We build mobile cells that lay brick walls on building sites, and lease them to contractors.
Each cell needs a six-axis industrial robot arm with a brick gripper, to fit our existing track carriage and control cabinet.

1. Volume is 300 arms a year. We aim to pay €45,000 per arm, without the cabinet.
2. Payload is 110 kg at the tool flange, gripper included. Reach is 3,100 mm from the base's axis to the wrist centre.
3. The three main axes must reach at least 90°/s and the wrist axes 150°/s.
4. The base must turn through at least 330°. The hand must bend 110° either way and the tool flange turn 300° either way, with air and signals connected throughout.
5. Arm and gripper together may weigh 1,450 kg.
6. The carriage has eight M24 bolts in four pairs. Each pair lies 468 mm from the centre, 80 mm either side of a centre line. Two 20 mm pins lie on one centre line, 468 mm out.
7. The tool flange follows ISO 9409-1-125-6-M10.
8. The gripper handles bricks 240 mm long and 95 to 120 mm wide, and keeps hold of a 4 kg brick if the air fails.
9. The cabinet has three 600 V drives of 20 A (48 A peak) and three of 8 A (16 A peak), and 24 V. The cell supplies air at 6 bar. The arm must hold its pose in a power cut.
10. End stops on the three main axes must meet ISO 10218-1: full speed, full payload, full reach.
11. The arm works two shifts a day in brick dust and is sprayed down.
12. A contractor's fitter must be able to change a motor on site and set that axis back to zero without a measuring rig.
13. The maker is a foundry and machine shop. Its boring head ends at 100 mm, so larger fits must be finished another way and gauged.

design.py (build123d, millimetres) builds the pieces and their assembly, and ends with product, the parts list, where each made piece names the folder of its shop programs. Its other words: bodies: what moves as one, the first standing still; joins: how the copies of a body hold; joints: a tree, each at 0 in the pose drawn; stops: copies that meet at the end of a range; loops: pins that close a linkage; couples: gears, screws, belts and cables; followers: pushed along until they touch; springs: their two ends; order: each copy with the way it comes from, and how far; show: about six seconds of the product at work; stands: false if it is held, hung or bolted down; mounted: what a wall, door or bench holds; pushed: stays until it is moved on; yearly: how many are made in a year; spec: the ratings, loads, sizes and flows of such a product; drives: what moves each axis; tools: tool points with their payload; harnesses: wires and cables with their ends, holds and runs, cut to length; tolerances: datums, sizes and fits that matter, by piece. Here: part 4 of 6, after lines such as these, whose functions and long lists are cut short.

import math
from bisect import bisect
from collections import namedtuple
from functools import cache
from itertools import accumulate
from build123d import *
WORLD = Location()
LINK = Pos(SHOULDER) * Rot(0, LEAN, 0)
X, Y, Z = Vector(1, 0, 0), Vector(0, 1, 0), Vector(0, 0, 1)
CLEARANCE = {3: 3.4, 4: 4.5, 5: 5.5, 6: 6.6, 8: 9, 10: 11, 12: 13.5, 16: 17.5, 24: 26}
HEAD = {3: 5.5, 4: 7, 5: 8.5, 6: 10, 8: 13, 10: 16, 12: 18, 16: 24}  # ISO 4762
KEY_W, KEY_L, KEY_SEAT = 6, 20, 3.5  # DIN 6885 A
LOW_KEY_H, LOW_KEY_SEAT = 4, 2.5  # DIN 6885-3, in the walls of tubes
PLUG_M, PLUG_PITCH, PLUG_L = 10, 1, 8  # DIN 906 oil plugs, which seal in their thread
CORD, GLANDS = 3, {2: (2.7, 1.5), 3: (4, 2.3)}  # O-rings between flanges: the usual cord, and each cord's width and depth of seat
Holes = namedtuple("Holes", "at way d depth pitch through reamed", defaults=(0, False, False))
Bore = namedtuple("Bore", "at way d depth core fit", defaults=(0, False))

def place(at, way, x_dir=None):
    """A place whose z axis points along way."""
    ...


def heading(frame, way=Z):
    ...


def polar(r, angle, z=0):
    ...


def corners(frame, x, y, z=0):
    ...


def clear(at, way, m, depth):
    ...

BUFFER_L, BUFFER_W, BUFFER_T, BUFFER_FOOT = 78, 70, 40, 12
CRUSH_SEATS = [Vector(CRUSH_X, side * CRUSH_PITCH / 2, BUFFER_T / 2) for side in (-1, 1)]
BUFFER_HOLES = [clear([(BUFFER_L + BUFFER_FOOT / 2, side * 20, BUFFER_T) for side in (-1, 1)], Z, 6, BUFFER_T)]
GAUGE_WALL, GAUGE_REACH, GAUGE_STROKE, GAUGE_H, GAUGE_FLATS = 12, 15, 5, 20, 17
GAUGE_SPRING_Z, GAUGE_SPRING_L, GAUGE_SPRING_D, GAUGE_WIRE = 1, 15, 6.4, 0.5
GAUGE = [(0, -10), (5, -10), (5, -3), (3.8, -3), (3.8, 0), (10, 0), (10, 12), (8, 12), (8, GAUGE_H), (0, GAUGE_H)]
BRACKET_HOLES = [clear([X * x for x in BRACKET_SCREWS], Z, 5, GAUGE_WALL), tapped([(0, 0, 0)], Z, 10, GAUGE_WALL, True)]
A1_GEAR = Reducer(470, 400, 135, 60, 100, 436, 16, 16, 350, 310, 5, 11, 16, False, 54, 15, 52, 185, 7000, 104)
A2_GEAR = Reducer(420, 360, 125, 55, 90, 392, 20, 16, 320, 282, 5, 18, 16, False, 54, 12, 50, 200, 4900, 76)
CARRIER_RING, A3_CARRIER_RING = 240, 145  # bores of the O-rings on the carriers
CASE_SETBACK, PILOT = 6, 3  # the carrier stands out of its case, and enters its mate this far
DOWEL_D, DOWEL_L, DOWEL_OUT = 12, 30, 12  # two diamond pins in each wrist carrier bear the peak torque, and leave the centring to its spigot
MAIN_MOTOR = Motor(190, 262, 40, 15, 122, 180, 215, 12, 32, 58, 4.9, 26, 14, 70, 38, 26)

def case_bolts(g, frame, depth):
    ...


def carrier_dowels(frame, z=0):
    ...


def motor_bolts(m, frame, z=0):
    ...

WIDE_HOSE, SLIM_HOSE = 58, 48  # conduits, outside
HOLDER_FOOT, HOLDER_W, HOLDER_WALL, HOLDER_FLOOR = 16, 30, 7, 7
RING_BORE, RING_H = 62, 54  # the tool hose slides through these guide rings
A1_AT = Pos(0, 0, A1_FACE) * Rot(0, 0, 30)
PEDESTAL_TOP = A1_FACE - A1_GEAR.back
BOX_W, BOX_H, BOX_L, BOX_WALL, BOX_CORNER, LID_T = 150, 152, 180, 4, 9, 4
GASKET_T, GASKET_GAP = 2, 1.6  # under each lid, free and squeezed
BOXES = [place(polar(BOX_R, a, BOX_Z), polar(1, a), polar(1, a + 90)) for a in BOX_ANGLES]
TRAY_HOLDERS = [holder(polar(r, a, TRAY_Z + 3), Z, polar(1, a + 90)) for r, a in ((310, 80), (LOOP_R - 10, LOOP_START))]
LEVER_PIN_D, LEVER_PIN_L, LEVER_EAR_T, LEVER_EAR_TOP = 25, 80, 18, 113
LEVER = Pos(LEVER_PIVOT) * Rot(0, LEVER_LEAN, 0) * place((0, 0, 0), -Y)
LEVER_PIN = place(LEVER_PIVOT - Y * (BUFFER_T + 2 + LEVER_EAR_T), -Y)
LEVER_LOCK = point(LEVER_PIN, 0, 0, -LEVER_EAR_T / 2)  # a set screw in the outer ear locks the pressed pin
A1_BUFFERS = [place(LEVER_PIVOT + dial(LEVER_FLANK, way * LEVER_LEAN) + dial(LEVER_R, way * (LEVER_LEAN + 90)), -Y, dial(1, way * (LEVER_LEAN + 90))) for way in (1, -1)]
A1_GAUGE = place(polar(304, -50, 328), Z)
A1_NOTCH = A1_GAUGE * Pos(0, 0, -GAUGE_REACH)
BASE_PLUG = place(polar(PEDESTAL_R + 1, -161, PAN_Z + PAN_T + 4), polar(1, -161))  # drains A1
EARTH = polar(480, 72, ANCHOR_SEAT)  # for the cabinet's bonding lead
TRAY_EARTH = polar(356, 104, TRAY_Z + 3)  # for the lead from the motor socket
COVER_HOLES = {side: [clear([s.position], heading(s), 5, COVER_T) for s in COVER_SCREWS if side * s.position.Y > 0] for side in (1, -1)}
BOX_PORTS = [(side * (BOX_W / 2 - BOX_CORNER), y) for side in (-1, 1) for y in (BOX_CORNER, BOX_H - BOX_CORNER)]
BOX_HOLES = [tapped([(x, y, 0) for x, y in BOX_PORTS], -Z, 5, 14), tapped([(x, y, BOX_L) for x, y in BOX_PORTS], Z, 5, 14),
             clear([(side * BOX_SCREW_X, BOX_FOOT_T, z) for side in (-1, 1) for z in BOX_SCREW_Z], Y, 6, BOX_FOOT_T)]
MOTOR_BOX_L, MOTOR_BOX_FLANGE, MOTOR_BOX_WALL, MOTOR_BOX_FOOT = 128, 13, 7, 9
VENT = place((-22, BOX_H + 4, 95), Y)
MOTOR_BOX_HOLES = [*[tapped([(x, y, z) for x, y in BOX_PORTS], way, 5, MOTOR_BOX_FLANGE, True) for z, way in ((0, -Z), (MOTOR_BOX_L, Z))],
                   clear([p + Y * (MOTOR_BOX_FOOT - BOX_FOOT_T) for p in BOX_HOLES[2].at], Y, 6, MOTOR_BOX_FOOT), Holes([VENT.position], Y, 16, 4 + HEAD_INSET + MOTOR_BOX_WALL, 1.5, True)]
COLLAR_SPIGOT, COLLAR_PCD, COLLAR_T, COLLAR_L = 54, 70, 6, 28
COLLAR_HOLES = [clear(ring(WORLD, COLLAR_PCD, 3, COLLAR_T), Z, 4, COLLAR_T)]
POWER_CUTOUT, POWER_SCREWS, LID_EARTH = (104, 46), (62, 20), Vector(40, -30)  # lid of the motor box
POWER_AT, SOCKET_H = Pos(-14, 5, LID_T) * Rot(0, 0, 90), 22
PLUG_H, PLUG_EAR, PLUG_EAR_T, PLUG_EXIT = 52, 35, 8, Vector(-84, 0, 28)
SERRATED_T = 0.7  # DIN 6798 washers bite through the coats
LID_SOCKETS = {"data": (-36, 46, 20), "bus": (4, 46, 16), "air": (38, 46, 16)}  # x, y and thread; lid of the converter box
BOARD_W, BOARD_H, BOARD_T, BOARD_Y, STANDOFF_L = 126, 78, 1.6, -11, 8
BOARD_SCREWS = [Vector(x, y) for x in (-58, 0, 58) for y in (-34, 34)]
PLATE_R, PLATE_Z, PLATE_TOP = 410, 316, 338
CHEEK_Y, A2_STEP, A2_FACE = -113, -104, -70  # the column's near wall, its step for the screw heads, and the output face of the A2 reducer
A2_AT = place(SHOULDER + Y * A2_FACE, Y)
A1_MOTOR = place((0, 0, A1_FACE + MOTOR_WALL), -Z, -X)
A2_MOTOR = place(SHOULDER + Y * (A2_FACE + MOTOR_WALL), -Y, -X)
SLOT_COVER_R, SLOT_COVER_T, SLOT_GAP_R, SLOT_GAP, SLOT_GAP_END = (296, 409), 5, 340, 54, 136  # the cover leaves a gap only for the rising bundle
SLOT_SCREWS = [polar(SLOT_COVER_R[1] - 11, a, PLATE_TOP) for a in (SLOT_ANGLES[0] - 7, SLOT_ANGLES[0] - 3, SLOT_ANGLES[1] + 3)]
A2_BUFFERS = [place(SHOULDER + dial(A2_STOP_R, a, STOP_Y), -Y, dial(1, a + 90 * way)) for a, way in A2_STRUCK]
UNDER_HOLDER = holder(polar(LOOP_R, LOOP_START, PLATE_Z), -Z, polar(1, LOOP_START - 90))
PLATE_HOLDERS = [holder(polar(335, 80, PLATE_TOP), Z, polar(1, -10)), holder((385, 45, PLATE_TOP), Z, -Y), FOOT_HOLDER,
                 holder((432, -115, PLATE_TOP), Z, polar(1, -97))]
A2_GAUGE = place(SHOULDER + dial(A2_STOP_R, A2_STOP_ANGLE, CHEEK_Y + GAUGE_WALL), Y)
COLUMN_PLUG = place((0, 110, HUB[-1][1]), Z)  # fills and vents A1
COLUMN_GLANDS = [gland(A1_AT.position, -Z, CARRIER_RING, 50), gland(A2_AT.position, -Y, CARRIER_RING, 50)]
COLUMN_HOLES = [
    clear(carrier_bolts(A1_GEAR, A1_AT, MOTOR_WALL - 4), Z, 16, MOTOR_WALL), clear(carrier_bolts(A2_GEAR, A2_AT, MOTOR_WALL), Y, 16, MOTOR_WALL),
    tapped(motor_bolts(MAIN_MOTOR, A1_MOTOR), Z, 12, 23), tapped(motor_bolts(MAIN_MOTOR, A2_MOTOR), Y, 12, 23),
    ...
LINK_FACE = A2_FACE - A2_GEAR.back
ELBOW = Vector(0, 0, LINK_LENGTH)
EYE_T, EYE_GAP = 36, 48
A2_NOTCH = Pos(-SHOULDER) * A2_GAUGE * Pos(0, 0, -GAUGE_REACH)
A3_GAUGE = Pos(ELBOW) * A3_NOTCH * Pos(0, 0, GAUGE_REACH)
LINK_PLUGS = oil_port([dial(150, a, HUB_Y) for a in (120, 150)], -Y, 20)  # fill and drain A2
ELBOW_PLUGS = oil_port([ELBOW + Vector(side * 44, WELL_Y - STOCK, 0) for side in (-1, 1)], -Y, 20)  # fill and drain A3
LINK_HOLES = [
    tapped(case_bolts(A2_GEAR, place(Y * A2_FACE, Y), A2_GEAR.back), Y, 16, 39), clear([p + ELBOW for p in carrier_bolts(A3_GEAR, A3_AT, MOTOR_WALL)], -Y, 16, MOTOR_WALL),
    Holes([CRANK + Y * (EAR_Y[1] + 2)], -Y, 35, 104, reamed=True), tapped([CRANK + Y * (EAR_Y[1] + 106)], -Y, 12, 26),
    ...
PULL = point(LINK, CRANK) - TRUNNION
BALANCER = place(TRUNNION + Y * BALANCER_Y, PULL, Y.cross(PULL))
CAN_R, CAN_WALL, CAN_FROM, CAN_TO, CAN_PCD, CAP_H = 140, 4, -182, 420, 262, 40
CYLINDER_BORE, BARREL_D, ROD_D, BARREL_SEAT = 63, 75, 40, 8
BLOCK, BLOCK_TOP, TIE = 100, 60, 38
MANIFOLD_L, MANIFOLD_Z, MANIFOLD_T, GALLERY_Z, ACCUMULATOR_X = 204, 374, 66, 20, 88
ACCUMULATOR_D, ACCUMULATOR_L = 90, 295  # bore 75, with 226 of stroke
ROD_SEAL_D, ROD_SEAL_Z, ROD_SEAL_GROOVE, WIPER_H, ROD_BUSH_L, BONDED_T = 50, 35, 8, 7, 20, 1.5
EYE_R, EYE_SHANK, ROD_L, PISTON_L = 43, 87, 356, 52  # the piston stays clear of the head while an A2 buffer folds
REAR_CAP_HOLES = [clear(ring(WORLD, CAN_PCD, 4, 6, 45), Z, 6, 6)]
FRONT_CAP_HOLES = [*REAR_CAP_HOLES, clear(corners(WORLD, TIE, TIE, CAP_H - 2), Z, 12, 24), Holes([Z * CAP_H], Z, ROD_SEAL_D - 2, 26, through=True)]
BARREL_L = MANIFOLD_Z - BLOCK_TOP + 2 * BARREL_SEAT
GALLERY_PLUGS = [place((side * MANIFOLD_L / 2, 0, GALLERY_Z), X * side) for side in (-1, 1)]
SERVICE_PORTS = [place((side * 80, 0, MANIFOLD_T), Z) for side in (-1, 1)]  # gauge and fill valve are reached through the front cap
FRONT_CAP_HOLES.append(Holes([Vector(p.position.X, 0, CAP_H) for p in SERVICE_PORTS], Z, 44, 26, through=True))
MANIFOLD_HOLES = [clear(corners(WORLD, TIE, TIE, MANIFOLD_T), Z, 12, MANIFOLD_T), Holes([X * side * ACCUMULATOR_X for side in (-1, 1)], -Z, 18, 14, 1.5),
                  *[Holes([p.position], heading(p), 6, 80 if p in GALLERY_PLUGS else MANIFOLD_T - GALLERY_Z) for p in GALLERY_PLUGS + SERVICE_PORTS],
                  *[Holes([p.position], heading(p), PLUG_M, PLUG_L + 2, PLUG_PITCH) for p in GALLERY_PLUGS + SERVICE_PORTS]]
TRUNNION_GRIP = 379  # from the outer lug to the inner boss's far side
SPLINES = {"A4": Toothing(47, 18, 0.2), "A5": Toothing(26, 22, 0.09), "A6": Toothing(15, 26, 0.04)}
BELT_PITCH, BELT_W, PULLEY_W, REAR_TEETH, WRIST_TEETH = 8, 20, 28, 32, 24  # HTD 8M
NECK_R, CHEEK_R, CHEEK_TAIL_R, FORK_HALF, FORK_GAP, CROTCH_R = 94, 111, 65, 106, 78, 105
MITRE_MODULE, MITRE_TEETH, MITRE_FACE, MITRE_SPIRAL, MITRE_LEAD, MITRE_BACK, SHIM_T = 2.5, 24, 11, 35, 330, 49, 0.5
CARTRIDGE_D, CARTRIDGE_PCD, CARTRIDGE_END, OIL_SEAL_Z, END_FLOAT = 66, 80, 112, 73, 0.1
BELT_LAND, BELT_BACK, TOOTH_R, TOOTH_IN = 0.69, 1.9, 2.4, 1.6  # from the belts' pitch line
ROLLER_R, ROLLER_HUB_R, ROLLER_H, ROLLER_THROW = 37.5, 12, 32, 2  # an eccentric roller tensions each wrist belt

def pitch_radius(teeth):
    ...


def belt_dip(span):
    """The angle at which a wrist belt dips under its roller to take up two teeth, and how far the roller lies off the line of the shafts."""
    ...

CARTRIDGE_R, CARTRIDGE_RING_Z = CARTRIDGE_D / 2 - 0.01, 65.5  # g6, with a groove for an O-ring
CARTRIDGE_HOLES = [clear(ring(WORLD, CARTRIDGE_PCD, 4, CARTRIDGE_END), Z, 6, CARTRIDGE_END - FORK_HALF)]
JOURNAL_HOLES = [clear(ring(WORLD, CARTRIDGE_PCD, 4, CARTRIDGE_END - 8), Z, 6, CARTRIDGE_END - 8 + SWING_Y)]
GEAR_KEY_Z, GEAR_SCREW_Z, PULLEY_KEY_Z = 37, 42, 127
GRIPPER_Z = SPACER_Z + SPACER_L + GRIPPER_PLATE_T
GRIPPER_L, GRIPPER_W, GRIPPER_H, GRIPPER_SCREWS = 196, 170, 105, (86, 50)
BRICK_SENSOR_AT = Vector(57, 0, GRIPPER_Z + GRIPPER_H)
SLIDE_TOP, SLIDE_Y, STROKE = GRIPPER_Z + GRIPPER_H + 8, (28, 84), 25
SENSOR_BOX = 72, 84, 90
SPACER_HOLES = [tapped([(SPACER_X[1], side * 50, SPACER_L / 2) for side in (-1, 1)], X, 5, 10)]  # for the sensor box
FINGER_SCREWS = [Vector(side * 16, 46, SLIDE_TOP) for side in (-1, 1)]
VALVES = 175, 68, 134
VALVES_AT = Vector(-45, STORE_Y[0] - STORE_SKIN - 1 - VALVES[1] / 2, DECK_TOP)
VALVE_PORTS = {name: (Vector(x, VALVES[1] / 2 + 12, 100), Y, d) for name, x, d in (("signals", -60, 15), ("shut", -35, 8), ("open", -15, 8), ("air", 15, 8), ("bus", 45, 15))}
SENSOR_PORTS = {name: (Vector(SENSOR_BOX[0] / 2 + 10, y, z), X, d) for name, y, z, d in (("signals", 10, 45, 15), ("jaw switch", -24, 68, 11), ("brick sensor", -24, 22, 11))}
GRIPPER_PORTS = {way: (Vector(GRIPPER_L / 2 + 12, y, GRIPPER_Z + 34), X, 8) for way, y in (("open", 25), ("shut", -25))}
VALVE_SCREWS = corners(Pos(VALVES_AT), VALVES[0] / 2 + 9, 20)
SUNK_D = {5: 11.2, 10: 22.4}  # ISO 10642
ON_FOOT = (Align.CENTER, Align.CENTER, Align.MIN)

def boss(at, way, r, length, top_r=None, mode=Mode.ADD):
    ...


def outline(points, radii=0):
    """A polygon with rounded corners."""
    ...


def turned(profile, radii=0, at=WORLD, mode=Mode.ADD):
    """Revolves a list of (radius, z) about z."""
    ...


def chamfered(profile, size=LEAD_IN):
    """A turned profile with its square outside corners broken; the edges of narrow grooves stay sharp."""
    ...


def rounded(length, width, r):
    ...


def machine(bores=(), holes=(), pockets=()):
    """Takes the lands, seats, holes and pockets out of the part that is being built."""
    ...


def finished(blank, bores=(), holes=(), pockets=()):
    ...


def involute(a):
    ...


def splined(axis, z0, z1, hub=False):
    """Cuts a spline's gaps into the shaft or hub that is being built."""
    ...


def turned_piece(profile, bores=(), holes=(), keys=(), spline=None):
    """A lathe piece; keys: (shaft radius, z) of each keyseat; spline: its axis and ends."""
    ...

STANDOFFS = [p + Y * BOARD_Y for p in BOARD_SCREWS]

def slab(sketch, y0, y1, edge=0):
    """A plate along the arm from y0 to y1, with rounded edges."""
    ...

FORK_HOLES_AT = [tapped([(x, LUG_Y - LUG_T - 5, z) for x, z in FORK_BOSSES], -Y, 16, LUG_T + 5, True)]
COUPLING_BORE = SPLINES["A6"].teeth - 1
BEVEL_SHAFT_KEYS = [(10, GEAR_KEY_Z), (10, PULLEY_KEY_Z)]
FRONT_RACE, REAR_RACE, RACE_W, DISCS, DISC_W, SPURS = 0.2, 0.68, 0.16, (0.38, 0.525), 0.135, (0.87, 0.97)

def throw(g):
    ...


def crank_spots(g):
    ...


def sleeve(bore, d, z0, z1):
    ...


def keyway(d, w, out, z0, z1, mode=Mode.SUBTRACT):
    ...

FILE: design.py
# ================================================================ bought: gears, belts and bearings
@cache
def make_mitre_gear(bore, hand):
    """The cones' apex is the origin; the teeth's heels stand a quarter pitch off the keyway, so that a right and a left hand mesh."""
    m, pitch_r, slant, pressure = MITRE_MODULE, MITRE_MODULE * MITRE_TEETH / 2, math.sqrt(0.5), math.radians(20)
    cone = pitch_r / slant
    inner = 1 - MITRE_FACE / cone
    half = lambda t: (cone + t) * ((math.pi * m / 4 - 0.09) / cone + involute(pressure) - involute(math.acos(min(1, cone * math.cos(pressure) / (cone + t)))))
    flank = [(pitch_r + t * slant, half(t), pitch_r - t * slant) for t in (-1.45 * m, -0.6 * m, 0, 0.5 * m, m)]
    heel = [Vector(p) for p in flank] + [Vector(x, -y, z) for x, y, z in flank[::-1]]
    twist = lambda share: hand * math.degrees(math.tan(math.radians(MITRE_SPIRAL)) / slant * math.log(share))
    tooth = Solid.make_loft([Wire.make_polygon([(p * share).rotate(Axis.Z, twist(share)) for p in heel]) for share in (1, (1 + inner) / 2, inner)])
    root = Vector(pitch_r - 1.25 * m * slant, pitch_r + 1.25 * m * slant)
    toe, back = root * (inner - 0.01), root * 1.01
    with BuildPart() as gear:
        turned([(bore / 2, toe.Y), (toe.X, toe.Y), (back.X, back.Y), (23, 37), (23, MITRE_BACK - 2), (bore / 2 + 3.3, MITRE_BACK - 2), (bore / 2 + 3.3, MITRE_BACK - SHIM_T), (bore / 2, MITRE_BACK - SHIM_T)])
        add([Rot(0, 0, 360 * (k + 0.25) / MITRE_TEETH) * tooth for k in range(MITRE_TEETH)])
        keyway(bore, KEY_W, 2.8, 0, MITRE_BACK + 1)
        boss(Z * GEAR_SCREW_Z, Y, 3, pitch_r, mode=Mode.SUBTRACT)
    return gear.part


# teeth, bore and kind
PULLEYS = {"Wrist pulley": (WRIST_TEETH, 20, "wrist"), "Motor pulley": (REAR_TEETH, SPLINES["A6"].teeth + 2, "motor"), "A4 tube pulley": (REAR_TEETH, 55, "tube"), "A5 tube pulley": (REAR_TEETH, 35, "tube")}
SET_SCREW_L = 8


def set_screw_z(kind):
    return PULLEY_W + 5 if kind == "motor" else PULLEY_W / 2


@cache
def make_pulley(teeth, bore, kind):
    """The "motor" kind has a hub, a splined bore and no flanges; the others are flanged and keyed."""
    r = pitch_radius(teeth)
    with BuildPart() as pulley:
        with BuildSketch(Plane.XY.offset(2)):
            Circle(r - BELT_LAND)
            with PolarLocations(r - TOOTH_IN, teeth):
                Circle(TOOTH_R + 0.3, mode=Mode.SUBTRACT)
        extrude(amount=PULLEY_W - 4)
        if kind != "motor":
            for z in (1, PULLEY_W - 2.5):
                boss(Z * z, Z, r + 3, 1.5)
        boss((0, 0, 0), Z, 20 if kind == "motor" else bore / 2 + 3.3, PULLEY_W + 16 * (kind == "motor"))
        boss(Z * set_screw_z(kind), Y, 3, r, mode=Mode.SUBTRACT)
        if kind == "motor":
            Hole(COUPLING_BORE / 2)
            splined("A6", 0, 2 * PULLEY_W, hub=True)
        else:
            Hole(bore / 2 + 0.02)
            keyway(bore, KEY_W, 2.8 if kind == "wrist" else LOW_KEY_H - LOW_KEY_SEAT + 0.3, 0, 2 * PULLEY_W)
    return pulley.part


def belt_line(teeth, span, roller, out=0):
    """The edges of a belt, clockwise from the top of its first pulley, so far outside its pitch line."""
    r, far = pitch_radius(teeth) + out, X * span
    dip, height = belt_dip(span) if roller else (0, 0)
    edges = [Edge.make_three_point_arc(far + polar(r, 90 + dip), far + X * r, far - Y * r), Edge.make_line(far - Y * r, -Y * r), Edge.make_three_point_arc(-Y * r, -X * r, Y * r)]
    if not roller:
        return [Edge.make_line(Y * r, far + Y * r), *edges]
    wrap = [Vector(span / 2, height) + polar(ROLLER_R + BELT_BACK - out, a - 90) for a in (-dip, 0, dip)]
    return [Edge.make_three_point_arc(Y * r, polar(r, 90 - dip / 2), polar(r, 90 - dip)), Edge.make_line(polar(r, 90 - dip), wrap[0]),
            Edge.make_three_point_arc(*wrap), Edge.make_line(wrap[2], far + polar(r, 90 + dip)), *edges]


@cache
def make_belt(teeth, span, roller=False):
    edges = belt_line(teeth, span, roller)
    run, spots = [0, *accumulate(e.length for e in edges)], []
    for k in range(round(run[-1] / BELT_PITCH)):
        i = bisect(run, k * BELT_PITCH) - 1
        share = (k * BELT_PITCH - run[i]) / edges[i].length
        spots.append(edges[i] @ share + (edges[i] % share).cross(Z) * TOOTH_IN)
    with BuildPart() as belt:
        with BuildSketch():
            make_face(belt_line(teeth, span, roller, BELT_BACK))
            make_face(belt_line(teeth, span, roller, -BELT_LAND), mode=Mode.SUBTRACT)
            with Locations(*spots):
                Circle(TOOTH_R)
        extrude(amount=BELT_W / 2, both=True)
    return belt.part


@cache
def make_tensioner_hub():
    with BuildPart() as hub:
        r, top = ROLLER_HUB_R, ROLLER_H
        turned([(0, 0), (r + 2, 0), (r + 2, 9), (r, 9), (r, top - 1), (r + 2, top - 1), (r + 2, top), (0, top)])
        machine([Bore((ROLLER_THROW, 0, top), Z, 14, 8)], [clear([(ROLLER_THROW, 0, top)], Z, 8, top), Holes([Vector(-8.5, 0, top)], Z, 3, 5)])  # the last for the setting pin
    return hub.part


@cache
def make_tensioner_roller():
    with BuildPart() as roller:
        turned(sleeve(2 * ROLLER_HUB_R + 0.06, 2 * ROLLER_R, 9.05, ROLLER_H - 1.05))
        turned(sleeve(48, 2 * ROLLER_R - 5, 12, ROLLER_H), mode=Mode.SUBTRACT)
    return roller.part


@cache
def make_bearing_ring(bore, d, w, outer):
    """The balls and their cage are a ridge on the inner ring"""
    parting, ball = bore + 0.32 * (d - bore), 0.16 * (d - bore)
    r, half = parting / 2 + 0.03 * outer, w / 4 + 0.03 * outer
    with BuildPart() as part:
        turned(chamfered(sleeve(2 * r, d, 0, w) if outer else sleeve(bore, 2 * r, 0, w), 0.3))
        turned(sleeve(parting, 2 * (r + ball), w / 2 - half, w / 2 + half), mode=Mode.SUBTRACT if outer else Mode.ADD)
    return part.part


@cache
def make_needle_bearing():
    bore, d, w = 17, 23, 12
    with BuildPart() as bearing:
        turned(chamfered(sleeve(bore + 1, d, 0, w)))
        turned(sleeve(bore, d - 2, 1, w - 1), mode=Mode.SUBTRACT)
        with Locations((0, 0, 1)), PolarLocations(bore / 2 + 1.05, 20):
            Cylinder(1.04, w - 2, align=ON_FOOT)
    return bearing.part


@cache
def make_wrapped_bush(bore, d, length):
    with BuildPart() as bush:
        Cylinder(d / 2, length, align=ON_FOOT)
        chamfer(bush.edges().filter_by(GeomType.CIRCLE), 1, math.tan(math.radians(20)), reference=bush.faces().filter_by(GeomType.CYLINDER)[0])
        Hole(bore / 2)
        chamfer(bush.edges().filter_by(GeomType.CIRCLE).filter_by(lambda e: abs(e.radius - bore / 2) < 0.01), 0.1 * (d - bore))
        with Locations((0, -d / 2, 0)):
            Box(0.1 + 0.008 * d, d, 3 * length, mode=Mode.SUBTRACT)  # the joint
    return bush.part


@cache
def make_rod_seal():
    w, h = 5, 7
    half = [(0.2, 1), (0.38, 1), (0.5, 0.82), (0.45, 0.4), (0.48, 0.06), (0.43, 0)]  # lip, flank and heel
    cup = [(0, 0.55), *half, *[(-u, v) for u, v in half[::-1]]]
    with BuildPart() as seal:
        turned([(ROD_D / 2 + (0.5 + u) * w, v * h) for u, v in cup], [0.1 * w] + [0] * 12)
    return seal.part


@cache
def make_rod_wiper():
    r = ROD_D / 2
    with BuildPart() as wiper:
        turned([(r + 1, 0), (ROD_SEAL_D / 2, 0), (ROD_SEAL_D / 2, WIPER_H), (r + 2.5, WIPER_H), (r + 0.8, WIPER_H + 3), (r - 0.3, WIPER_H + 3), (r + 1, WIPER_H - 1)])
    return wiper.part


@cache
def make_key(height=KEY_W):
    with BuildPart() as key:
        extrude(rounded(KEY_L, KEY_W, KEY_W / 2), height)
    return key.part


@cache
def make_cap(d, h, wall):
    with BuildPart() as cap:
        turned([(0, h - wall), (d / 2 - wall, h - wall), (d / 2 - wall, 0), (d / 2, 0), (d / 2, h), (0, h)], [0, 0, 0, 0, wall / 2, 0])
    return cap.part


@cache
def make_e_clip():
    with BuildPart() as clip:
        with BuildSketch():
            Circle(3.65)
            Circle(1.6, mode=Mode.SUBTRACT)
            Rectangle(4, 2.7, align=(Align.MIN, Align.CENTER), mode=Mode.SUBTRACT)
        extrude(amount=0.6)
    return clip.part


@cache
def make_dowel(d, length):
    return turned_piece(sleeve(0, d, 0, length))


@cache
def make_diamond_pin():
    with BuildPart() as pin:
        add(make_dowel(DOWEL_D + 0.015, DOWEL_L))
        with BuildSketch():
            Circle(DOWEL_D)
            Polygon((-8, 0), (0, -5), (8, 0), (0, 5), mode=Mode.SUBTRACT)  # its two lands face the way that the carrier turns
        extrude(amount=DOWEL_OUT + 1, mode=Mode.SUBTRACT)
        turned(sleeve(DOWEL_D - 0.015, 2 * DOWEL_D, 0, DOWEL_OUT + 1), mode=Mode.SUBTRACT)
    return pin.part


@cache
def make_o_ring(bore, cord):
    with BuildPart() as part:
        Torus((bore + cord) / 2, cord / 2)
    return part.part


@cache
def make_circlip():
    with BuildPart() as clip:
        with BuildSketch():
            with Locations((-1, 0)):
                Circle(28.5)
            Circle(23.5, mode=Mode.SUBTRACT)
            with Locations((26, 0)):
                Rectangle(10, 5, mode=Mode.SUBTRACT)
        extrude(amount=2)
    return clip.part


# ================================================================ bought: fasteners and fittings
def hexagon(flats, z0, z1, mode=Mode.ADD):
    with BuildSketch(Plane.XY.offset(z0)) as shape:
        RegularPolygon(flats / 2, 6, major_radius=False)
    extrude(shape.sketch, z1 - z0, mode=mode)


def shank(m, length):
    return [(0, -length), (m / 2 - 0.5, -length), (m / 2, 0.5 - length)]


@cache
def make_screw(m, length):
    r = HEAD[m] / 2
    with BuildPart() as screw:
        turned([*shank(m, length), (m / 2, 0), (r, 0), (r, 0.9 * m), (r - 0.1 * m, m), (0, m)])
        hexagon({3: 2.5, 4: 3, 5: 4, 6: 5}.get(m, m - 2), 0.45 * m, m, Mode.SUBTRACT)
    return screw.part


@cache
def make_set_screw():
    with BuildPart() as screw:
        turned([*shank(6, SET_SCREW_L), (3, 0), (0, 0)])
        hexagon(3, -3.9, 0, Mode.SUBTRACT)
    return screw.part


@cache
def make_sunk_screw(m, length):
    with BuildPart() as screw:
        turned([*shank(m, length), (m / 2, (m - SUNK_D[m]) / 2), (SUNK_D[m] / 2, 0), (0, 0)])
        hexagon(0.6 * m, -0.44 * m, 0, Mode.SUBTRACT)
    return screw.part


@cache
def make_nut(m, height):
    with BuildPart() as nut:
        hexagon(HEAD[m], 0, height)
        Hole(m / 2)
    return nut.part


@cache
def make_standoff():
    with BuildPart() as standoff:
        hexagon(5.5, 0, STANDOFF_L)
        boss((0, 0, 0), -Z, 1.5, LID_T)
        boss(Z * STANDOFF_L, -Z, 1.5, 6, mode=Mode.SUBTRACT)
    return standoff.part


@cache
def make_oil_plug():
    with BuildPart() as plug:
        turned([*shank(PLUG_M, PLUG_L), (PLUG_M / 2, 0), (0, 0)])  # the thread's taper is left out
        hexagon(5, -4, 0, Mode.SUBTRACT)
    return plug.part


@cache
def make_buffer(d, h, m, stud):
    with BuildPart() as buffer:
        turned([*shank(m, stud), (m / 2, 0), (d / 2, 0), (d / 2, h), (0, h)], [0] * 5 + [2, 0])
    return buffer.part


@cache
def make_accumulator():
    with BuildPart() as bottle:
        r, top = ACCUMULATOR_D / 2, 12 + ACCUMULATOR_L
        turned([*shank(18, 12), (9, 0), (9, 12), (r, 12), (r, top), (8, top), (8, top + 15), (0, top + 15)], [0] * 5 + [4, 4, 0, 0, 0])
        hexagon(30, 0, 13)
    return bottle.part


@cache
def make_pressure_gauge():
    with BuildPart() as gauge:
        turned([*shank(PLUG_M, PLUG_L), (PLUG_M / 2, 8), (20, 8), (20, 31), (18, 31), (18, 30), (0, 30)])
        hexagon(14, 0, 8)
    return gauge.part


@cache
def make_fill_valve():
    with BuildPart() as valve:
        turned([*shank(PLUG_M, PLUG_L), (PLUG_M / 2, 12), (10, 12), (10, 30), (0, 30)])
        hexagon(17, 0, 8)
    return valve.part


@cache
def make_bursting_plug():
    with BuildPart() as plug:
        turned([*shank(PLUG_M, PLUG_L), (PLUG_M / 2, 1), (0, 1)])
        hexagon(17, 0, 14)
        boss(Z * 14, -Z, 3, 10, mode=Mode.SUBTRACT)
    return plug.part


@cache
def make_conduit_holder(d):
    with BuildPart() as part:
        with BuildSketch(Plane.YZ):
            Rectangle(40, HOLDER_FOOT + d / 4, align=(Align.CENTER, Align.MIN))
            with Locations((0, HOLDER_FOOT + d / 2)):
                Circle(d / 2 + HOLDER_WALL)
                RectangleRounded(d + 2 * HOLDER_WALL + 6, 16, 3)  # hinge and latch of its lid
                Circle(d / 2, mode=Mode.SUBTRACT)
        extrude(amount=HOLDER_W / 2, both=True)
        boss(Z * HOLDER_FLOOR, Z, 7.5, 2 * d, mode=Mode.SUBTRACT)
        Hole(CLEARANCE[8] / 2)
    return part.part


@cache
def make_guide_ring():
    r, half = RING_BORE / 2, HOLDER_W / 2
    with BuildPart() as part:
        with BuildSketch(Plane.YZ):
            Rectangle(40, RING_H, align=(Align.CENTER, Align.MIN))
            with Locations((0, RING_H)):
                Circle(r + HOLDER_WALL)
                RectangleRounded(RING_BORE + 2 * HOLDER_WALL + 6, 16, 3)  # hinge and latch of its lid
        extrude(amount=half, both=True)
        turned([(0, -half), (r + 5, -half), (r, -7), (r, 7), (r + 5, half), (0, half)], [0, 0, 15, 15, 0, 0], place(Z * RING_H, X, Y), Mode.SUBTRACT)
        boss(Z * HOLDER_FLOOR, Z, 7.5, 2 * RING_BORE, mode=Mode.SUBTRACT)
        Hole(CLEARANCE[8] / 2)
    return part.part


@cache
def make_power_socket():
    w, h = POWER_CUTOUT
    with BuildPart() as socket:
        with BuildSketch():
            RectangleRounded(2 * POWER_SCREWS[0] + 12, h + 16, 4)
            with Locations(*corners(WORLD, *POWER_SCREWS)):
                Circle(CLEARANCE[4] / 2, mode=Mode.SUBTRACT)
        extrude(amount=4)
        with BuildSketch():
            RectangleRounded(w + 6, h + 6, 4)
        extrude(amount=SOCKET_H, both=True)
        plug_ears(SOCKET_H - PLUG_EAR_T, 6)
        with Locations((0, 0, SOCKET_H)):
            Box(w - 2, h - 2, 25, mode=Mode.SUBTRACT)
    return socket.part


def plug_ears(z, hole):
    with BuildSketch(mode=Mode.PRIVATE) as ears:
        SlotCenterToCenter(2 * PLUG_EAR, 16, 90)
        with GridLocations(0, 2 * PLUG_EAR, 1, 2):
            Circle(hole / 2, mode=Mode.SUBTRACT)
    extrude(Pos(0, 0, z) * ears.sketch, PLUG_EAR_T, dir=Z)


@cache
def make_power_plug():
    w, h = POWER_CUTOUT
    with BuildPart() as hood:
        with BuildSketch():
            RectangleRounded(w + 12, h + 10, 10)
        extrude(amount=PLUG_H, taper=3)
        fillet(hood.edges().group_by(Axis.Z)[-1], 6)
        plug_ears(0, CLEARANCE[6])
        Box(w - 3, h - 3, 22)  # contact insert
        # cable gland
        turned([(0, 0), (17, 0), (17, 32), (0, 32)], [0, 4, 0, 0], place(PLUG_EXIT, X))
        with BuildSketch(Plane(PLUG_EXIT + X * 10, Y, X)):
            RegularPolygon(18, 6, major_radius=False)
        extrude(amount=12)
    return hood.part


@cache
def make_box_vent():
    with BuildPart() as vent:
        turned([(0, -10), (8, -10), (8, 5), (17, 5), (17, 14), (0, 14)], [0, 0, 0, 0, 4, 0])
        hexagon(24, 0, 5)
    return vent.part


@cache
def make_round_socket(m, bore):
    with BuildPart() as socket:
        turned([(0, -10), (m / 2, -10), (m / 2, 18), (bore / 2, 18), (bore / 2, 6), (0, 6)])
        hexagon(m + 5, 0, 5)
    return socket.part


def ports(some):
    for mouth, way, d in some.values():
        boss(mouth, -way, d / 2 + 2.5, 14)

@cache
def make_valve_terminal():
    length, width, height = VALVES
    with BuildPart() as terminal:
        with BuildSketch():
            RectangleRounded(length + 34, width, 4)
            with Locations(*[p - VALVES_AT for p in VALVE_SCREWS]):
                Circle(CLEARANCE[6] / 2, mode=Mode.SUBTRACT)
        extrude(amount=8)
        add(slab(outline([(-length / 2, 4), (length / 2, 4), (length / 2, height - 12), (0, height), (-length / 2, height)], [0, 0, 14, 200, 14]), -width / 2, width / 2, 3))
        boss((25 - length / 2, 0, height), Z, 14, 16)  # exhaust silencer
        ports(VALVE_PORTS)
    return terminal.part


@cache
def make_sensor_box():
    with BuildPart() as box:
        Box(*SENSOR_BOX, align=ON_FOOT)
        fillet(box.edges().filter_by(Axis.Z) + box.edges().group_by(Axis.Z)[-1], 5)
        with BuildSketch(Plane.YZ.offset(-SENSOR_BOX[0] / 2)):
            with Locations((0, SENSOR_BOX[2] / 2)):
                RectangleRounded(114, 16, 4)
            with Locations(*[(p.Y, SENSOR_BOX[2] / 2) for p in SPACER_HOLES[0].at]):
                Circle(CLEARANCE[5] / 2, mode=Mode.SUBTRACT)
        extrude(amount=4)
        ports(SENSOR_PORTS)
    return box.part


def slide_section(play):
    top = GRIPPER_Z + GRIPPER_H
    half = [(25 + play, SLIDE_TOP), (25 + play, top - 14 + play), (40 + play, top - 14 + play), (40 + play, top - 34 - play)]
    return outline(half + [(-x, z) for x, z in half[::-1]])


@cache
def make_gripper_body():
    with BuildPart() as gripper:
        with Locations((0, 0, GRIPPER_Z)):
            Box(GRIPPER_L, GRIPPER_W + 6, GRIPPER_H, align=ON_FOOT)
        chamfer(gripper.edges().filter_by(Axis.Z), 14)
        with Locations((0, 0, GRIPPER_Z + GRIPPER_H)), GridLocations(GRIPPER_L, 0, 2, 1):
            Box(48, 200, 20, mode=Mode.SUBTRACT)
        for side in (-1, 1):
            add(slab(slide_section(0.04), side * (SLIDE_Y[0] - STROKE), side * SLIDE_Y[1]), mode=Mode.SUBTRACT)
            with Locations(*[(0, side * (GRIPPER_W / 2 + 3), GRIPPER_Z + z) for z in (22, 44)]):  # grooves of the jaw switches
                Box(GRIPPER_L, 8, 5, mode=Mode.SUBTRACT)
        machine(holes=[clear(corners(WORLD, *GRIPPER_SCREWS, GRIPPER_Z + GRIPPER_H), Z, 8, GRIPPER_H)], bores=[Bore(BRICK_SENSOR_AT, Z, 12, 12)])
        ports(GRIPPER_PORTS)
    return gripper.part


@cache
def make_gripper_slide():
    return finished(slab(slide_section(0), *SLIDE_Y), [Bore(p, Z, 8, 16) for p in FINGER_SCREWS])


@cache
def make_brick_sensor():
    with BuildPart() as sensor:
        Box(32, 44, 56, align=ON_FOOT)
        chamfer(sensor.edges().group_by(Axis.Z)[-1], 3)
        boss(Z * 56, Z, 9, 4)
        boss((0, 0, 0), -Z, 6, 10)
    return sensor.part


# ================================================================ where each copy goes, in the order of assembly
AT, BODIES, JOINS, GAUGES = {}, {"base": []}, [], {}


def copy(piece, body, at):
    AT.setdefault(piece, []).append(at)
    BODIES.setdefault(body, []).append(last(piece))
    return last(piece)


def last(piece):
    return f"{piece}-{len(AT[piece])}"


def listed(v):
    return [round(c, 4) for c in Vector(v)]


def come(copies, way, travel):
    return {"put": copies, "from": listed(Vector(way) * math.copysign(1, travel)), "travel": abs(travel)} if travel else {"put": copies}


def put(piece, body, at, travel=0, way=Z, press=None):
    """One step: the copies come along their own axis "way", from its far side if travel is negative."""
    places = at if isinstance(at, list) else [at]
    copies = [copy(piece, body, p) for p in places]
    if press:
        JOINS.extend([c, last(press), "press"] for c in copies)
    return come(copies, heading(places[0], way), travel)


def group(name, steps, way, travel):
    return [{"group": name, "steps": steps}, come(["@" + name], way, travel)]


def screws(body, frame, seats, way, m, length):
    return put(f"Screw M{m}x{length}", body, [frame * place(p, way) for p in seats], length + 12)


def bolt(body, frame, holes, length):
    """Screws in clearance holes."""
    return screws(body, frame, holes.at, holes.way, next(m for m, d in CLEARANCE.items() if d == holes.d), length)


def holders(size, body, places, length=20, way=Z):
    return [step for at in places for step in (put(f"{size} conduit holder", body, at, 40 if way is Z else 120, way), screws(body, at, [Z * HOLDER_FLOOR], Z, 8, length))]


def bearing(name, fixed, turning, at, travel, seat=None, shaft=None):
    """seat and shaft: what its rings are pressed into and on to. Without a seat the outer ring floats."""
    step = come([copy(f"Bearing {name} outer", fixed, at), copy(f"Bearing {name} inner", turning, at)], heading(at), travel)
    if seat:
        pressed(f"Bearing {name} outer", seat)
    if shaft:
        pressed(f"Bearing {name} inner", shaft)
    return step


def pressed(a, b):
    JOINS.append([last(a), last(b), "press"])


def reducer(name, g, axis, case, carrier, drive, travel):
    """case, carrier and drive: the body and the place of each."""
    (held, at), (turns, out), h = case, carrier, g.height
    return come([
        copy(f"{name} reducer case", held, at), copy(f"{name} reducer carrier", turns, out), copy(f"{axis} input gear", *drive),
        *[copy(f"{name} main bearing", held, at * Pos(0, 0, -(depth + RACE_W / 2) * h)) for depth in (FRONT_RACE, REAR_RACE)],
        copy(f"{name} output seal", held, at * place(-Z * (CASE_SETBACK + 1), -Z)),
        *[copy(f"{name} cycloid disc", turns, out * Pos(side * throw(g), 0, -depth * h)) for side, depth in zip((1, -1), DISCS)],
        *[copy(f"{name} crankshaft", turns, out * Pos(p)) for p in crank_spots(g)]], heading(at), travel)


def motor(name, body, drive, at, travel):
    return come([*[copy(f"{name} motor {part}", body, at) for part in ("housing", "brake", "resolver")], copy(f"{name} motor rotor", drive, at)], heading(at), travel)


def main_motor(axis, body, at):
    """Its keyed shaft slides into the reducer's input gear."""
    return [motor("Main", body, f"{axis} rotor", at, -400), screws(body, at, motor_bolts(MAIN_MOTOR, WORLD, -MAIN_MOTOR.flange), -Z, 12, 35)]


def key(body, at, seat, shaft, piece="Key", depth=KEY_SEAT):
    r, z = seat
    return put(piece, body, at * place((r - depth, 0, z), X), 15, press=shaft)


def set_screw(body, at, bore, z):
    return put("Set screw", body, at * place((0, bore / 2 + SET_SCREW_L, z), Y), 30)


def bevel_gear(name, body, at, shaft):
    """It is keyed and pressed on, against its shim, and a set screw keeps it there."""
    shim, bore = ("Wide shim", 30) if "Hollow" in name else ("Shim", 20)
    return [put(shim, body, at * Pos(0, 0, MITRE_BACK - SHIM_T), -50), key(body, at, (bore / 2, GEAR_KEY_Z), shaft), put(name, body, at, -50, press=shaft), set_screw(body, at, bore, GEAR_SCREW_Z)]


def oil_seals(size, housing, body, at):
    """A lip seal inside a bevel gear's housing, and an O-ring round it."""
    return [put(f"{size} seal", body, at * place(Z * OIL_SEAL_Z, -Z), 35, press=housing), {"put": [copy("O-ring 63x2", body, at * Pos(0, 0, CARTRIDGE_RING_Z))], "in_place": "opened"}]


def dowels(body, at, seat):
    """Two diamond pins, which bear the peak torque and leave the centring to the spigot."""
    return [put("Diamond pin", body, at * place(p, Z, Z.cross(p)), -25, press=seat) for p in carrier_dowels(WORLD, -DOWEL_OUT)]


def pulley(name, body, at, travel):
    """It slides on over its key or spline, and a set screw holds it."""
    _, bore, kind = PULLEYS[name]
    return [put(name, body, at, travel), set_screw(body, at, bore, set_screw_z(kind))]


def hard_stops(axis, body, places):
    """Short TIG welds in a jig hold the tubes' ends; the block is bonded on last, with polyurethane adhesive."""
    steps = []
    for at in places:
        tubes = [at * place(seat, X) for seat in CRUSH_SEATS]
        bench = [put("Buffer foot", body, at), put(f"{axis} crush tube", body, tubes, -10), put("Buffer plate", body, at, -10, X), put("Buffer block", body, at, -10, X)]
        JOINS.extend([tube, last(end), "weld"] for tube in bench[1]["put"] for end in ("Buffer foot", "Buffer plate"))
        JOINS.append([last("Buffer block"), last("Buffer plate"), "glue"])
        steps += [*group(f"buffer {len(AT['Buffer foot'])}", bench, heading(at), 50), bolt(body, at, BUFFER_HOLES[0], 50)]
    return steps


def gauge(axis, body, at, bracket=False):
    pin, steps = f"{axis} gauge", []
    GAUGES[pin] = body, at
    if bracket:
        steps = [put("Gauge bracket", body, at, 20), put("Bracket screw", body, [at * Pos(p) for p in BRACKET_HOLES[0].at], 35)]
    bench = [put("Gauge cartridge", body, at), put("Gauge spring", body, at * Pos(0, 0, GAUGE_SPRING_Z), 25), put("Gauge pin", pin, at, 40),
             put("Gauge clip", pin, at * Pos(0, 0, GAUGE[0][1] - 0.6), -10, X), put("Gauge cap", body, at * Pos(0, 0, GAUGE_H - 7), 15, press="Gauge cartridge")]
    JOINS.append([last("Gauge clip"), last("Gauge pin"), "snap"])
    return steps + group(pin, bench, heading(at), 20)


def notch(body, at, seat, piece="Gauge notch"):
    return put(piece, body, at, 30, press=seat)


def bonding(body, frame, seats, way, length):
    """M6 screws on serrated washers."""
    return [put("Serrated washer", body, [frame * place(p, way) for p in seats], 10), screws(body, frame, [p + way * SERRATED_T for p in seats], way, 6, length)]


def o_ring(bore, body, at, cord=CORD):
    """at: the mouth of its seat."""
    return put(f"O-ring {bore}x{cord}", body, at * Pos(0, 0, -GLANDS[cord][1] / 2), 10)


def gasket(body, lid, piece="Lid gasket"):
    return put(piece, body, lid * Pos(0, 0, -(GASKET_T + GASKET_GAP) / 2), 10)


def hose_lid(name, body, lid):
    return [gasket(body, lid), put(name, body, lid, 20), lid_screws(body, lid), *collar(body, lid * Pos(0, 0, LID_T))]


def grommet(size, body, at, seat, join):
    """A split rubber insert that closes round a bundle thinner than its holder or collar."""
    step = put(f"{size} grommet", body, at, 40)
    JOINS.append([last(f"{size} grommet"), last(seat), join])
    return step


def lined_holder(body, at, size="Wide"):
    return [*holders("Slim", body, [at]), grommet(size, body, at * place((-COLLAR_L / 2, 0, HOLDER_FOOT + SLIM_HOSE / 2), X), "Slim conduit holder", "clamp")]


def lid_screws(body, lid):
    return screws(body, lid, [(x, y - BOX_H / 2, LID_T) for x, y in BOX_PORTS], Z, 5, 16)


def collar(body, at, length=10):
    return [put("Hose collar", body, at, 20), bolt(body, at, COLLAR_HOLES[0], length)]


def bevel_cartridge(name, housing, body, drive, at, turn=0, gear="Bevel gear"):
    """A bevel gear on a shaft that runs on two bearings in a flanged housing; each bearing takes the thrust one way."""
    shaft = at * Rot(0, 0, turn)
    steps = [put(housing, body, at), *oil_seals("Cartridge", housing, body, at), bearing("6004", body, drive, shaft * Pos(0, 0, MITRE_BACK), -20, housing),
             put("Bevel shaft", drive, shaft, 100, press="Bearing 6004 inner"), bearing("6004", body, drive, shaft * Pos(0, 0, CARTRIDGE_END - 12), 50, housing, "Bevel shaft"),
             key(drive, shaft, BEVEL_SHAFT_KEYS[1], "Bevel shaft"), *bevel_gear(gear, drive, shaft, "Bevel shaft")]
    holes, length = CARTRIDGE_HOLES, 16
    if housing == "Swing journal":  # A5's second bearing is pressed on first, and floats in the fork
        holes, length = JOURNAL_HOLES, 40
        steps.insert(1, bearing("61820", "fork", body, at * Pos(0, 0, FORK_HALF - 13), -110, shaft=housing))
    bench, way_in = group(name, steps, heading(at), 170)
    if gear == "Bevel gear":  # its mate is there already, and it turns as the spiral teeth slide into mesh
        way_in |= {"lead": MITRE_LEAD, "at": listed(at.position)}
    return [bench, way_in, bolt(body, at, holes[0], length)]


REAR_LID = place((0, BOX_H / 2, -GASKET_GAP), -Z)
POWER_LID, DATA_LID = (box * Pos(0, BOX_H / 2, length + GASKET_GAP) for box, length in zip(BOXES, (MOTOR_BOX_L, BOX_L)))
POWER_SOCKET = POWER_LID * POWER_AT
POWER_PLUG = POWER_SOCKET * Pos(0, 0, SOCKET_H)
BOARD = DATA_LID * Pos(0, BOARD_Y, -STANDOFF_L) * Rot(0, 180, 0)


def cover_steps(name, side):
    return [put(f"{name} base cover", "base", WORLD, 460 * side, Y), *[bolt("base", WORLD, h, 12) for h in COVER_HOLES[side]]]


def base_steps():
    steps = [
        put("Base frame", "base", WORLD), put("Oil plug", "base", BASE_PLUG, 20), put("Earth washer", "base", Pos(EARTH), 10), screws("base", WORLD, [EARTH + Z * 1.6], Z, 8, 16),
        *lined_holder("base", TRAY_HOLDERS[0]), *holders("Slim", "base", TRAY_HOLDERS[1:]), *bonding("base", WORLD, [TRAY_EARTH], Z, 10),
        *hard_stops("A1", "base", A1_BUFFERS), put("Stop lever", "stop lever", LEVER, 200, Y), put("Lever washer", "base", [LEVER * Pos(0, 0, z) for z in (-1.6, BUFFER_T + 0.1)], 200, Y),
        put("Lever pin", "base", LEVER_PIN * Pos(0, 0, -LEVER_PIN_L), LEVER_PIN_L, press="Base frame"), put("Set screw", "base", Pos(LEVER_LOCK + Z * (LEVER_PIN_D / 2 + SET_SCREW_L)), 30),
        notch("base", A1_NOTCH, "Base frame", "Gauge post"),
        o_ring(A1_GEAR.d, "base", Pos(0, 0, PEDESTAL_TOP)), reducer("A1", A1_GEAR, "A1", ("base", A1_AT), ("column", A1_AT), ("A1 rotor", place(A1_AT.position, Z, -X)), 60),
        screws("base", WORLD, case_bolts(A1_GEAR, A1_AT, A1_GEAR.front), Z, 16, 70), *cover_steps("Far", 1)]
    for name, size, holes, length, box in zip(("Motor box", "Connector box"), ("Wide", "Slim"), (MOTOR_BOX_HOLES, BOX_HOLES), (20, 16), BOXES):
        bench = [put(name, "base", box), *hose_lid("Hose lid", "base", box * REAR_LID), grommet(size, "base", box * REAR_LID * Pos(0, 0, LID_T), "Hose collar", "press")]
        steps += [*group(name.lower(), bench, heading(box), 120), *bonding("base", box, holes[2].at, Y, length), gasket("base", POWER_LID if name == "Motor box" else DATA_LID)]
    steps.append(put("Box vent", "base", BOXES[0] * VENT, 15))
    return steps


def lid_steps():
    power = [put("Power lid", "base", POWER_LID), put("Power socket", "base", POWER_SOCKET, 40), screws("base", POWER_SOCKET, corners(WORLD, *POWER_SCREWS, 4), Z, 4, 8),
             *bonding("base", POWER_LID, [LID_EARTH + Z * LID_T], Z, 16), put("Earth nut", "base", POWER_LID * place(LID_EARTH, -Z), 20)]
    data = [put("Data lid", "base", DATA_LID), *[put(f"{name.title()} socket", "base", DATA_LID * Pos(x, y, LID_T), 25) for name, (x, y, m) in LID_SOCKETS.items()],
            put("Standoff", "base", [DATA_LID * place(p, -Z) for p in STANDOFFS], 15), put("Converter board", "base", BOARD, 30), screws("base", BOARD, [p + Z * BOARD_T for p in BOARD_SCREWS], Z, 3, 6)]
    return [*group("power lid", power, heading(POWER_LID), 45), lid_screws("base", POWER_LID), *group("data lid", data, heading(DATA_LID), 45), lid_screws("base", DATA_LID),
            put("Power plug", "base", POWER_PLUG, 20), screws("base", POWER_PLUG, [(0, side * PLUG_EAR, PLUG_EAR_T) for side in (-1, 1)], Z, 6, 16)]


def column_steps():
    bench = [put("Column", "column", WORLD), *holders("Slim", "column", [UNDER_HOLDER, *PLATE_HOLDERS[:3:2]]), *lined_holder("column", PLATE_HOLDERS[1]), *holders("Wide", "column", PLATE_HOLDERS[3:], way=Y),
             *hard_stops("A2", "column", A2_BUFFERS), *gauge("A1", "column", A1_GAUGE), *gauge("A2", "column", A2_GAUGE), put("Oil plug", "column", COLUMN_PLUG, 20),
             put("Pocket screw", "column", [place(p, -Y) for p in FORK_HOLES_AT[0].at], 45),
             *[o_ring(CARRIER_RING, "column", place(g.at, g.way)) for g in COLUMN_GLANDS]]
    return [*group("column", bench, Z, 150), bolt("column", WORLD, COLUMN_HOLES[0], 70), put("Input seal", "column", A1_MOTOR * Pos(0, 0, 7), -30, press="Column"), *main_motor("A1", "column", A1_MOTOR),
            put("Slot cover", "column", Pos(0, 0, PLATE_TOP), 20), screws("column", WORLD, [p + Z * SLOT_COVER_T for p in SLOT_SCREWS], Z, 6, 16)]


def link_steps():
    case = LINK * place(Y * A2_FACE, Y)
    bench = [put("Link arm", "link", LINK), notch("link", LINK * A2_NOTCH, "Link arm"), *gauge("A3", "link", LINK * A3_GAUGE),
             put("Oil plug", "link", [LINK * place(p, -Y) for p in LINK_PLUGS.at + ELBOW_PLUGS.at], 20),
             o_ring(A2_GEAR.d, "link", LINK * place(Y * LINK_FACE, Y)), o_ring(A3_CARRIER_RING, "link", LINK * place(ELBOW + Y * LINK_FACE, Y)),
             reducer("A2", A2_GEAR, "A2", ("link", case), ("column", A2_AT), ("A2 rotor", place(A2_AT.position, Y, -X)), 60), screws("link", case, case_bolts(A2_GEAR, WORLD, A2_GEAR.front), Z, 16, 70)]
    return [*group("link arm", bench, -Y, 100), bolt("column", WORLD, COLUMN_HOLES[1], 70), put("Input seal", "column", A2_MOTOR * Pos(0, 0, 7), -30, press="Column"), *main_motor("A2", "column", A2_MOTOR)]


def balancer_steps():
    head, eye, cap = BALANCER * Pos(0, 0, MANIFOLD_Z), BALANCER * Pos(0, 0, PULL.length), BALANCER * Pos(0, 0, CAN_TO)
    rod, rear, pin = eye * Pos(0, 0, -EYE_SHANK - ROD_L), BALANCER * place(Z * CAN_FROM, -Z), place(COLUMN_HOLES[4].at[0], -Y)
    barrel, piston, crank = BALANCER * Pos(0, 0, BLOCK_TOP - BARREL_SEAT), rod * Pos(0, 0, -PISTON_L), LINK * place(LINK_HOLES[2].at[0], -Y)
    fittings = [("Pressure gauge", 10, SERVICE_PORTS[0]), ("Fill valve", 10, SERVICE_PORTS[1]), ("Bursting plug", 10, GALLERY_PLUGS[1]),
                *[("Accumulator", 18, place(p, -Z)) for p in MANIFOLD_HOLES[1].at]]
    bench = [
        put("Trunnion block", "cylinder", BALANCER), *[put("Trunnion bush", "cylinder", BALANCER * place(way * 2, way), 50, press="Trunnion block") for way in (Y, -Y)],
        put("Cylinder barrel", "cylinder", barrel, 20), {"put": [copy("O-ring 72x2", "cylinder", barrel * Pos(0, 0, BARREL_L - 4))], "in_place": "opened"},
        *group("piston", [put("Piston rod", "rod", rod), {"put": [copy("O-ring 27x2", "rod", rod * Pos(0, 0, -6))], "in_place": "opened"}, put("Piston", "rod", piston, -60),
                          {"put": [copy("Piston seal", "rod", piston * Pos(0, 0, PISTON_L / 2))], "in_place": "opened"}], PULL, 310),
        *group("cylinder head", [
            put("Cylinder head", "cylinder", head), {"put": [copy("Rod seal", "cylinder", head * place(Z * ROD_SEAL_Z, -Z))], "in_place": "opened"},
            put("Rod bush", "cylinder", head * Pos(0, 0, MANIFOLD_T - WIPER_H - ROD_BUSH_L), 40, press="Cylinder head"), put("Rod wiper", "cylinder", head * Pos(0, 0, MANIFOLD_T - WIPER_H), 20, press="Cylinder head"),
            put("Oil plug", "cylinder", head * GALLERY_PLUGS[0], 20),
            *[step for name, m, port in fittings for step in (put(f"Bonded seal M{m}", "cylinder", head * port, 10), put(name, "cylinder", head * port * Pos(0, 0, BONDED_T), 25))]], PULL, 400),
        put("Front cap", "cylinder", cap, 130), put("Tie rod", "cylinder", [cap * Pos(p) for p in corners(WORLD, TIE, TIE, 55)], 460), put("Tie rod nut", "cylinder", [cap * Pos(p) for p in FRONT_CAP_HOLES[1].at], 25),
        put("Rod eye", "rod", eye, 45), bearing("NNF5007", "rod", "link", eye * place(-Y * EYE_T / 2, Y), 50, "Rod eye"),
        put("Balancer drum", "cylinder", BALANCER, -500), bolt("cylinder", cap, REAR_CAP_HOLES[0], 20), put("Rear cap", "cylinder", rear, 20), bolt("cylinder", rear, REAR_CAP_HOLES[0], 20),
        *[put("Trunnion sleeve", "cylinder", BALANCER * place(way * BLOCK / 2, way), 110, press="Trunnion block") for way in (Y, -Y)]]
    return [{"group": "counterbalance", "steps": bench}, {"put": ["@counterbalance"], "path": [listed(PULL.normalized() * -120), listed(Z * 450)]},
            put("Trunnion pin", "column", pin, 400), {"put": [copy("Circlip", "column", pin * Pos(0, 0, -TRUNNION_GRIP - 3.1))], "in_place": "opened"},
            put("Crank pin", "link", crank, 120), put("Crank screw", "link", crank * Pos(0, 0, 5), 145)]
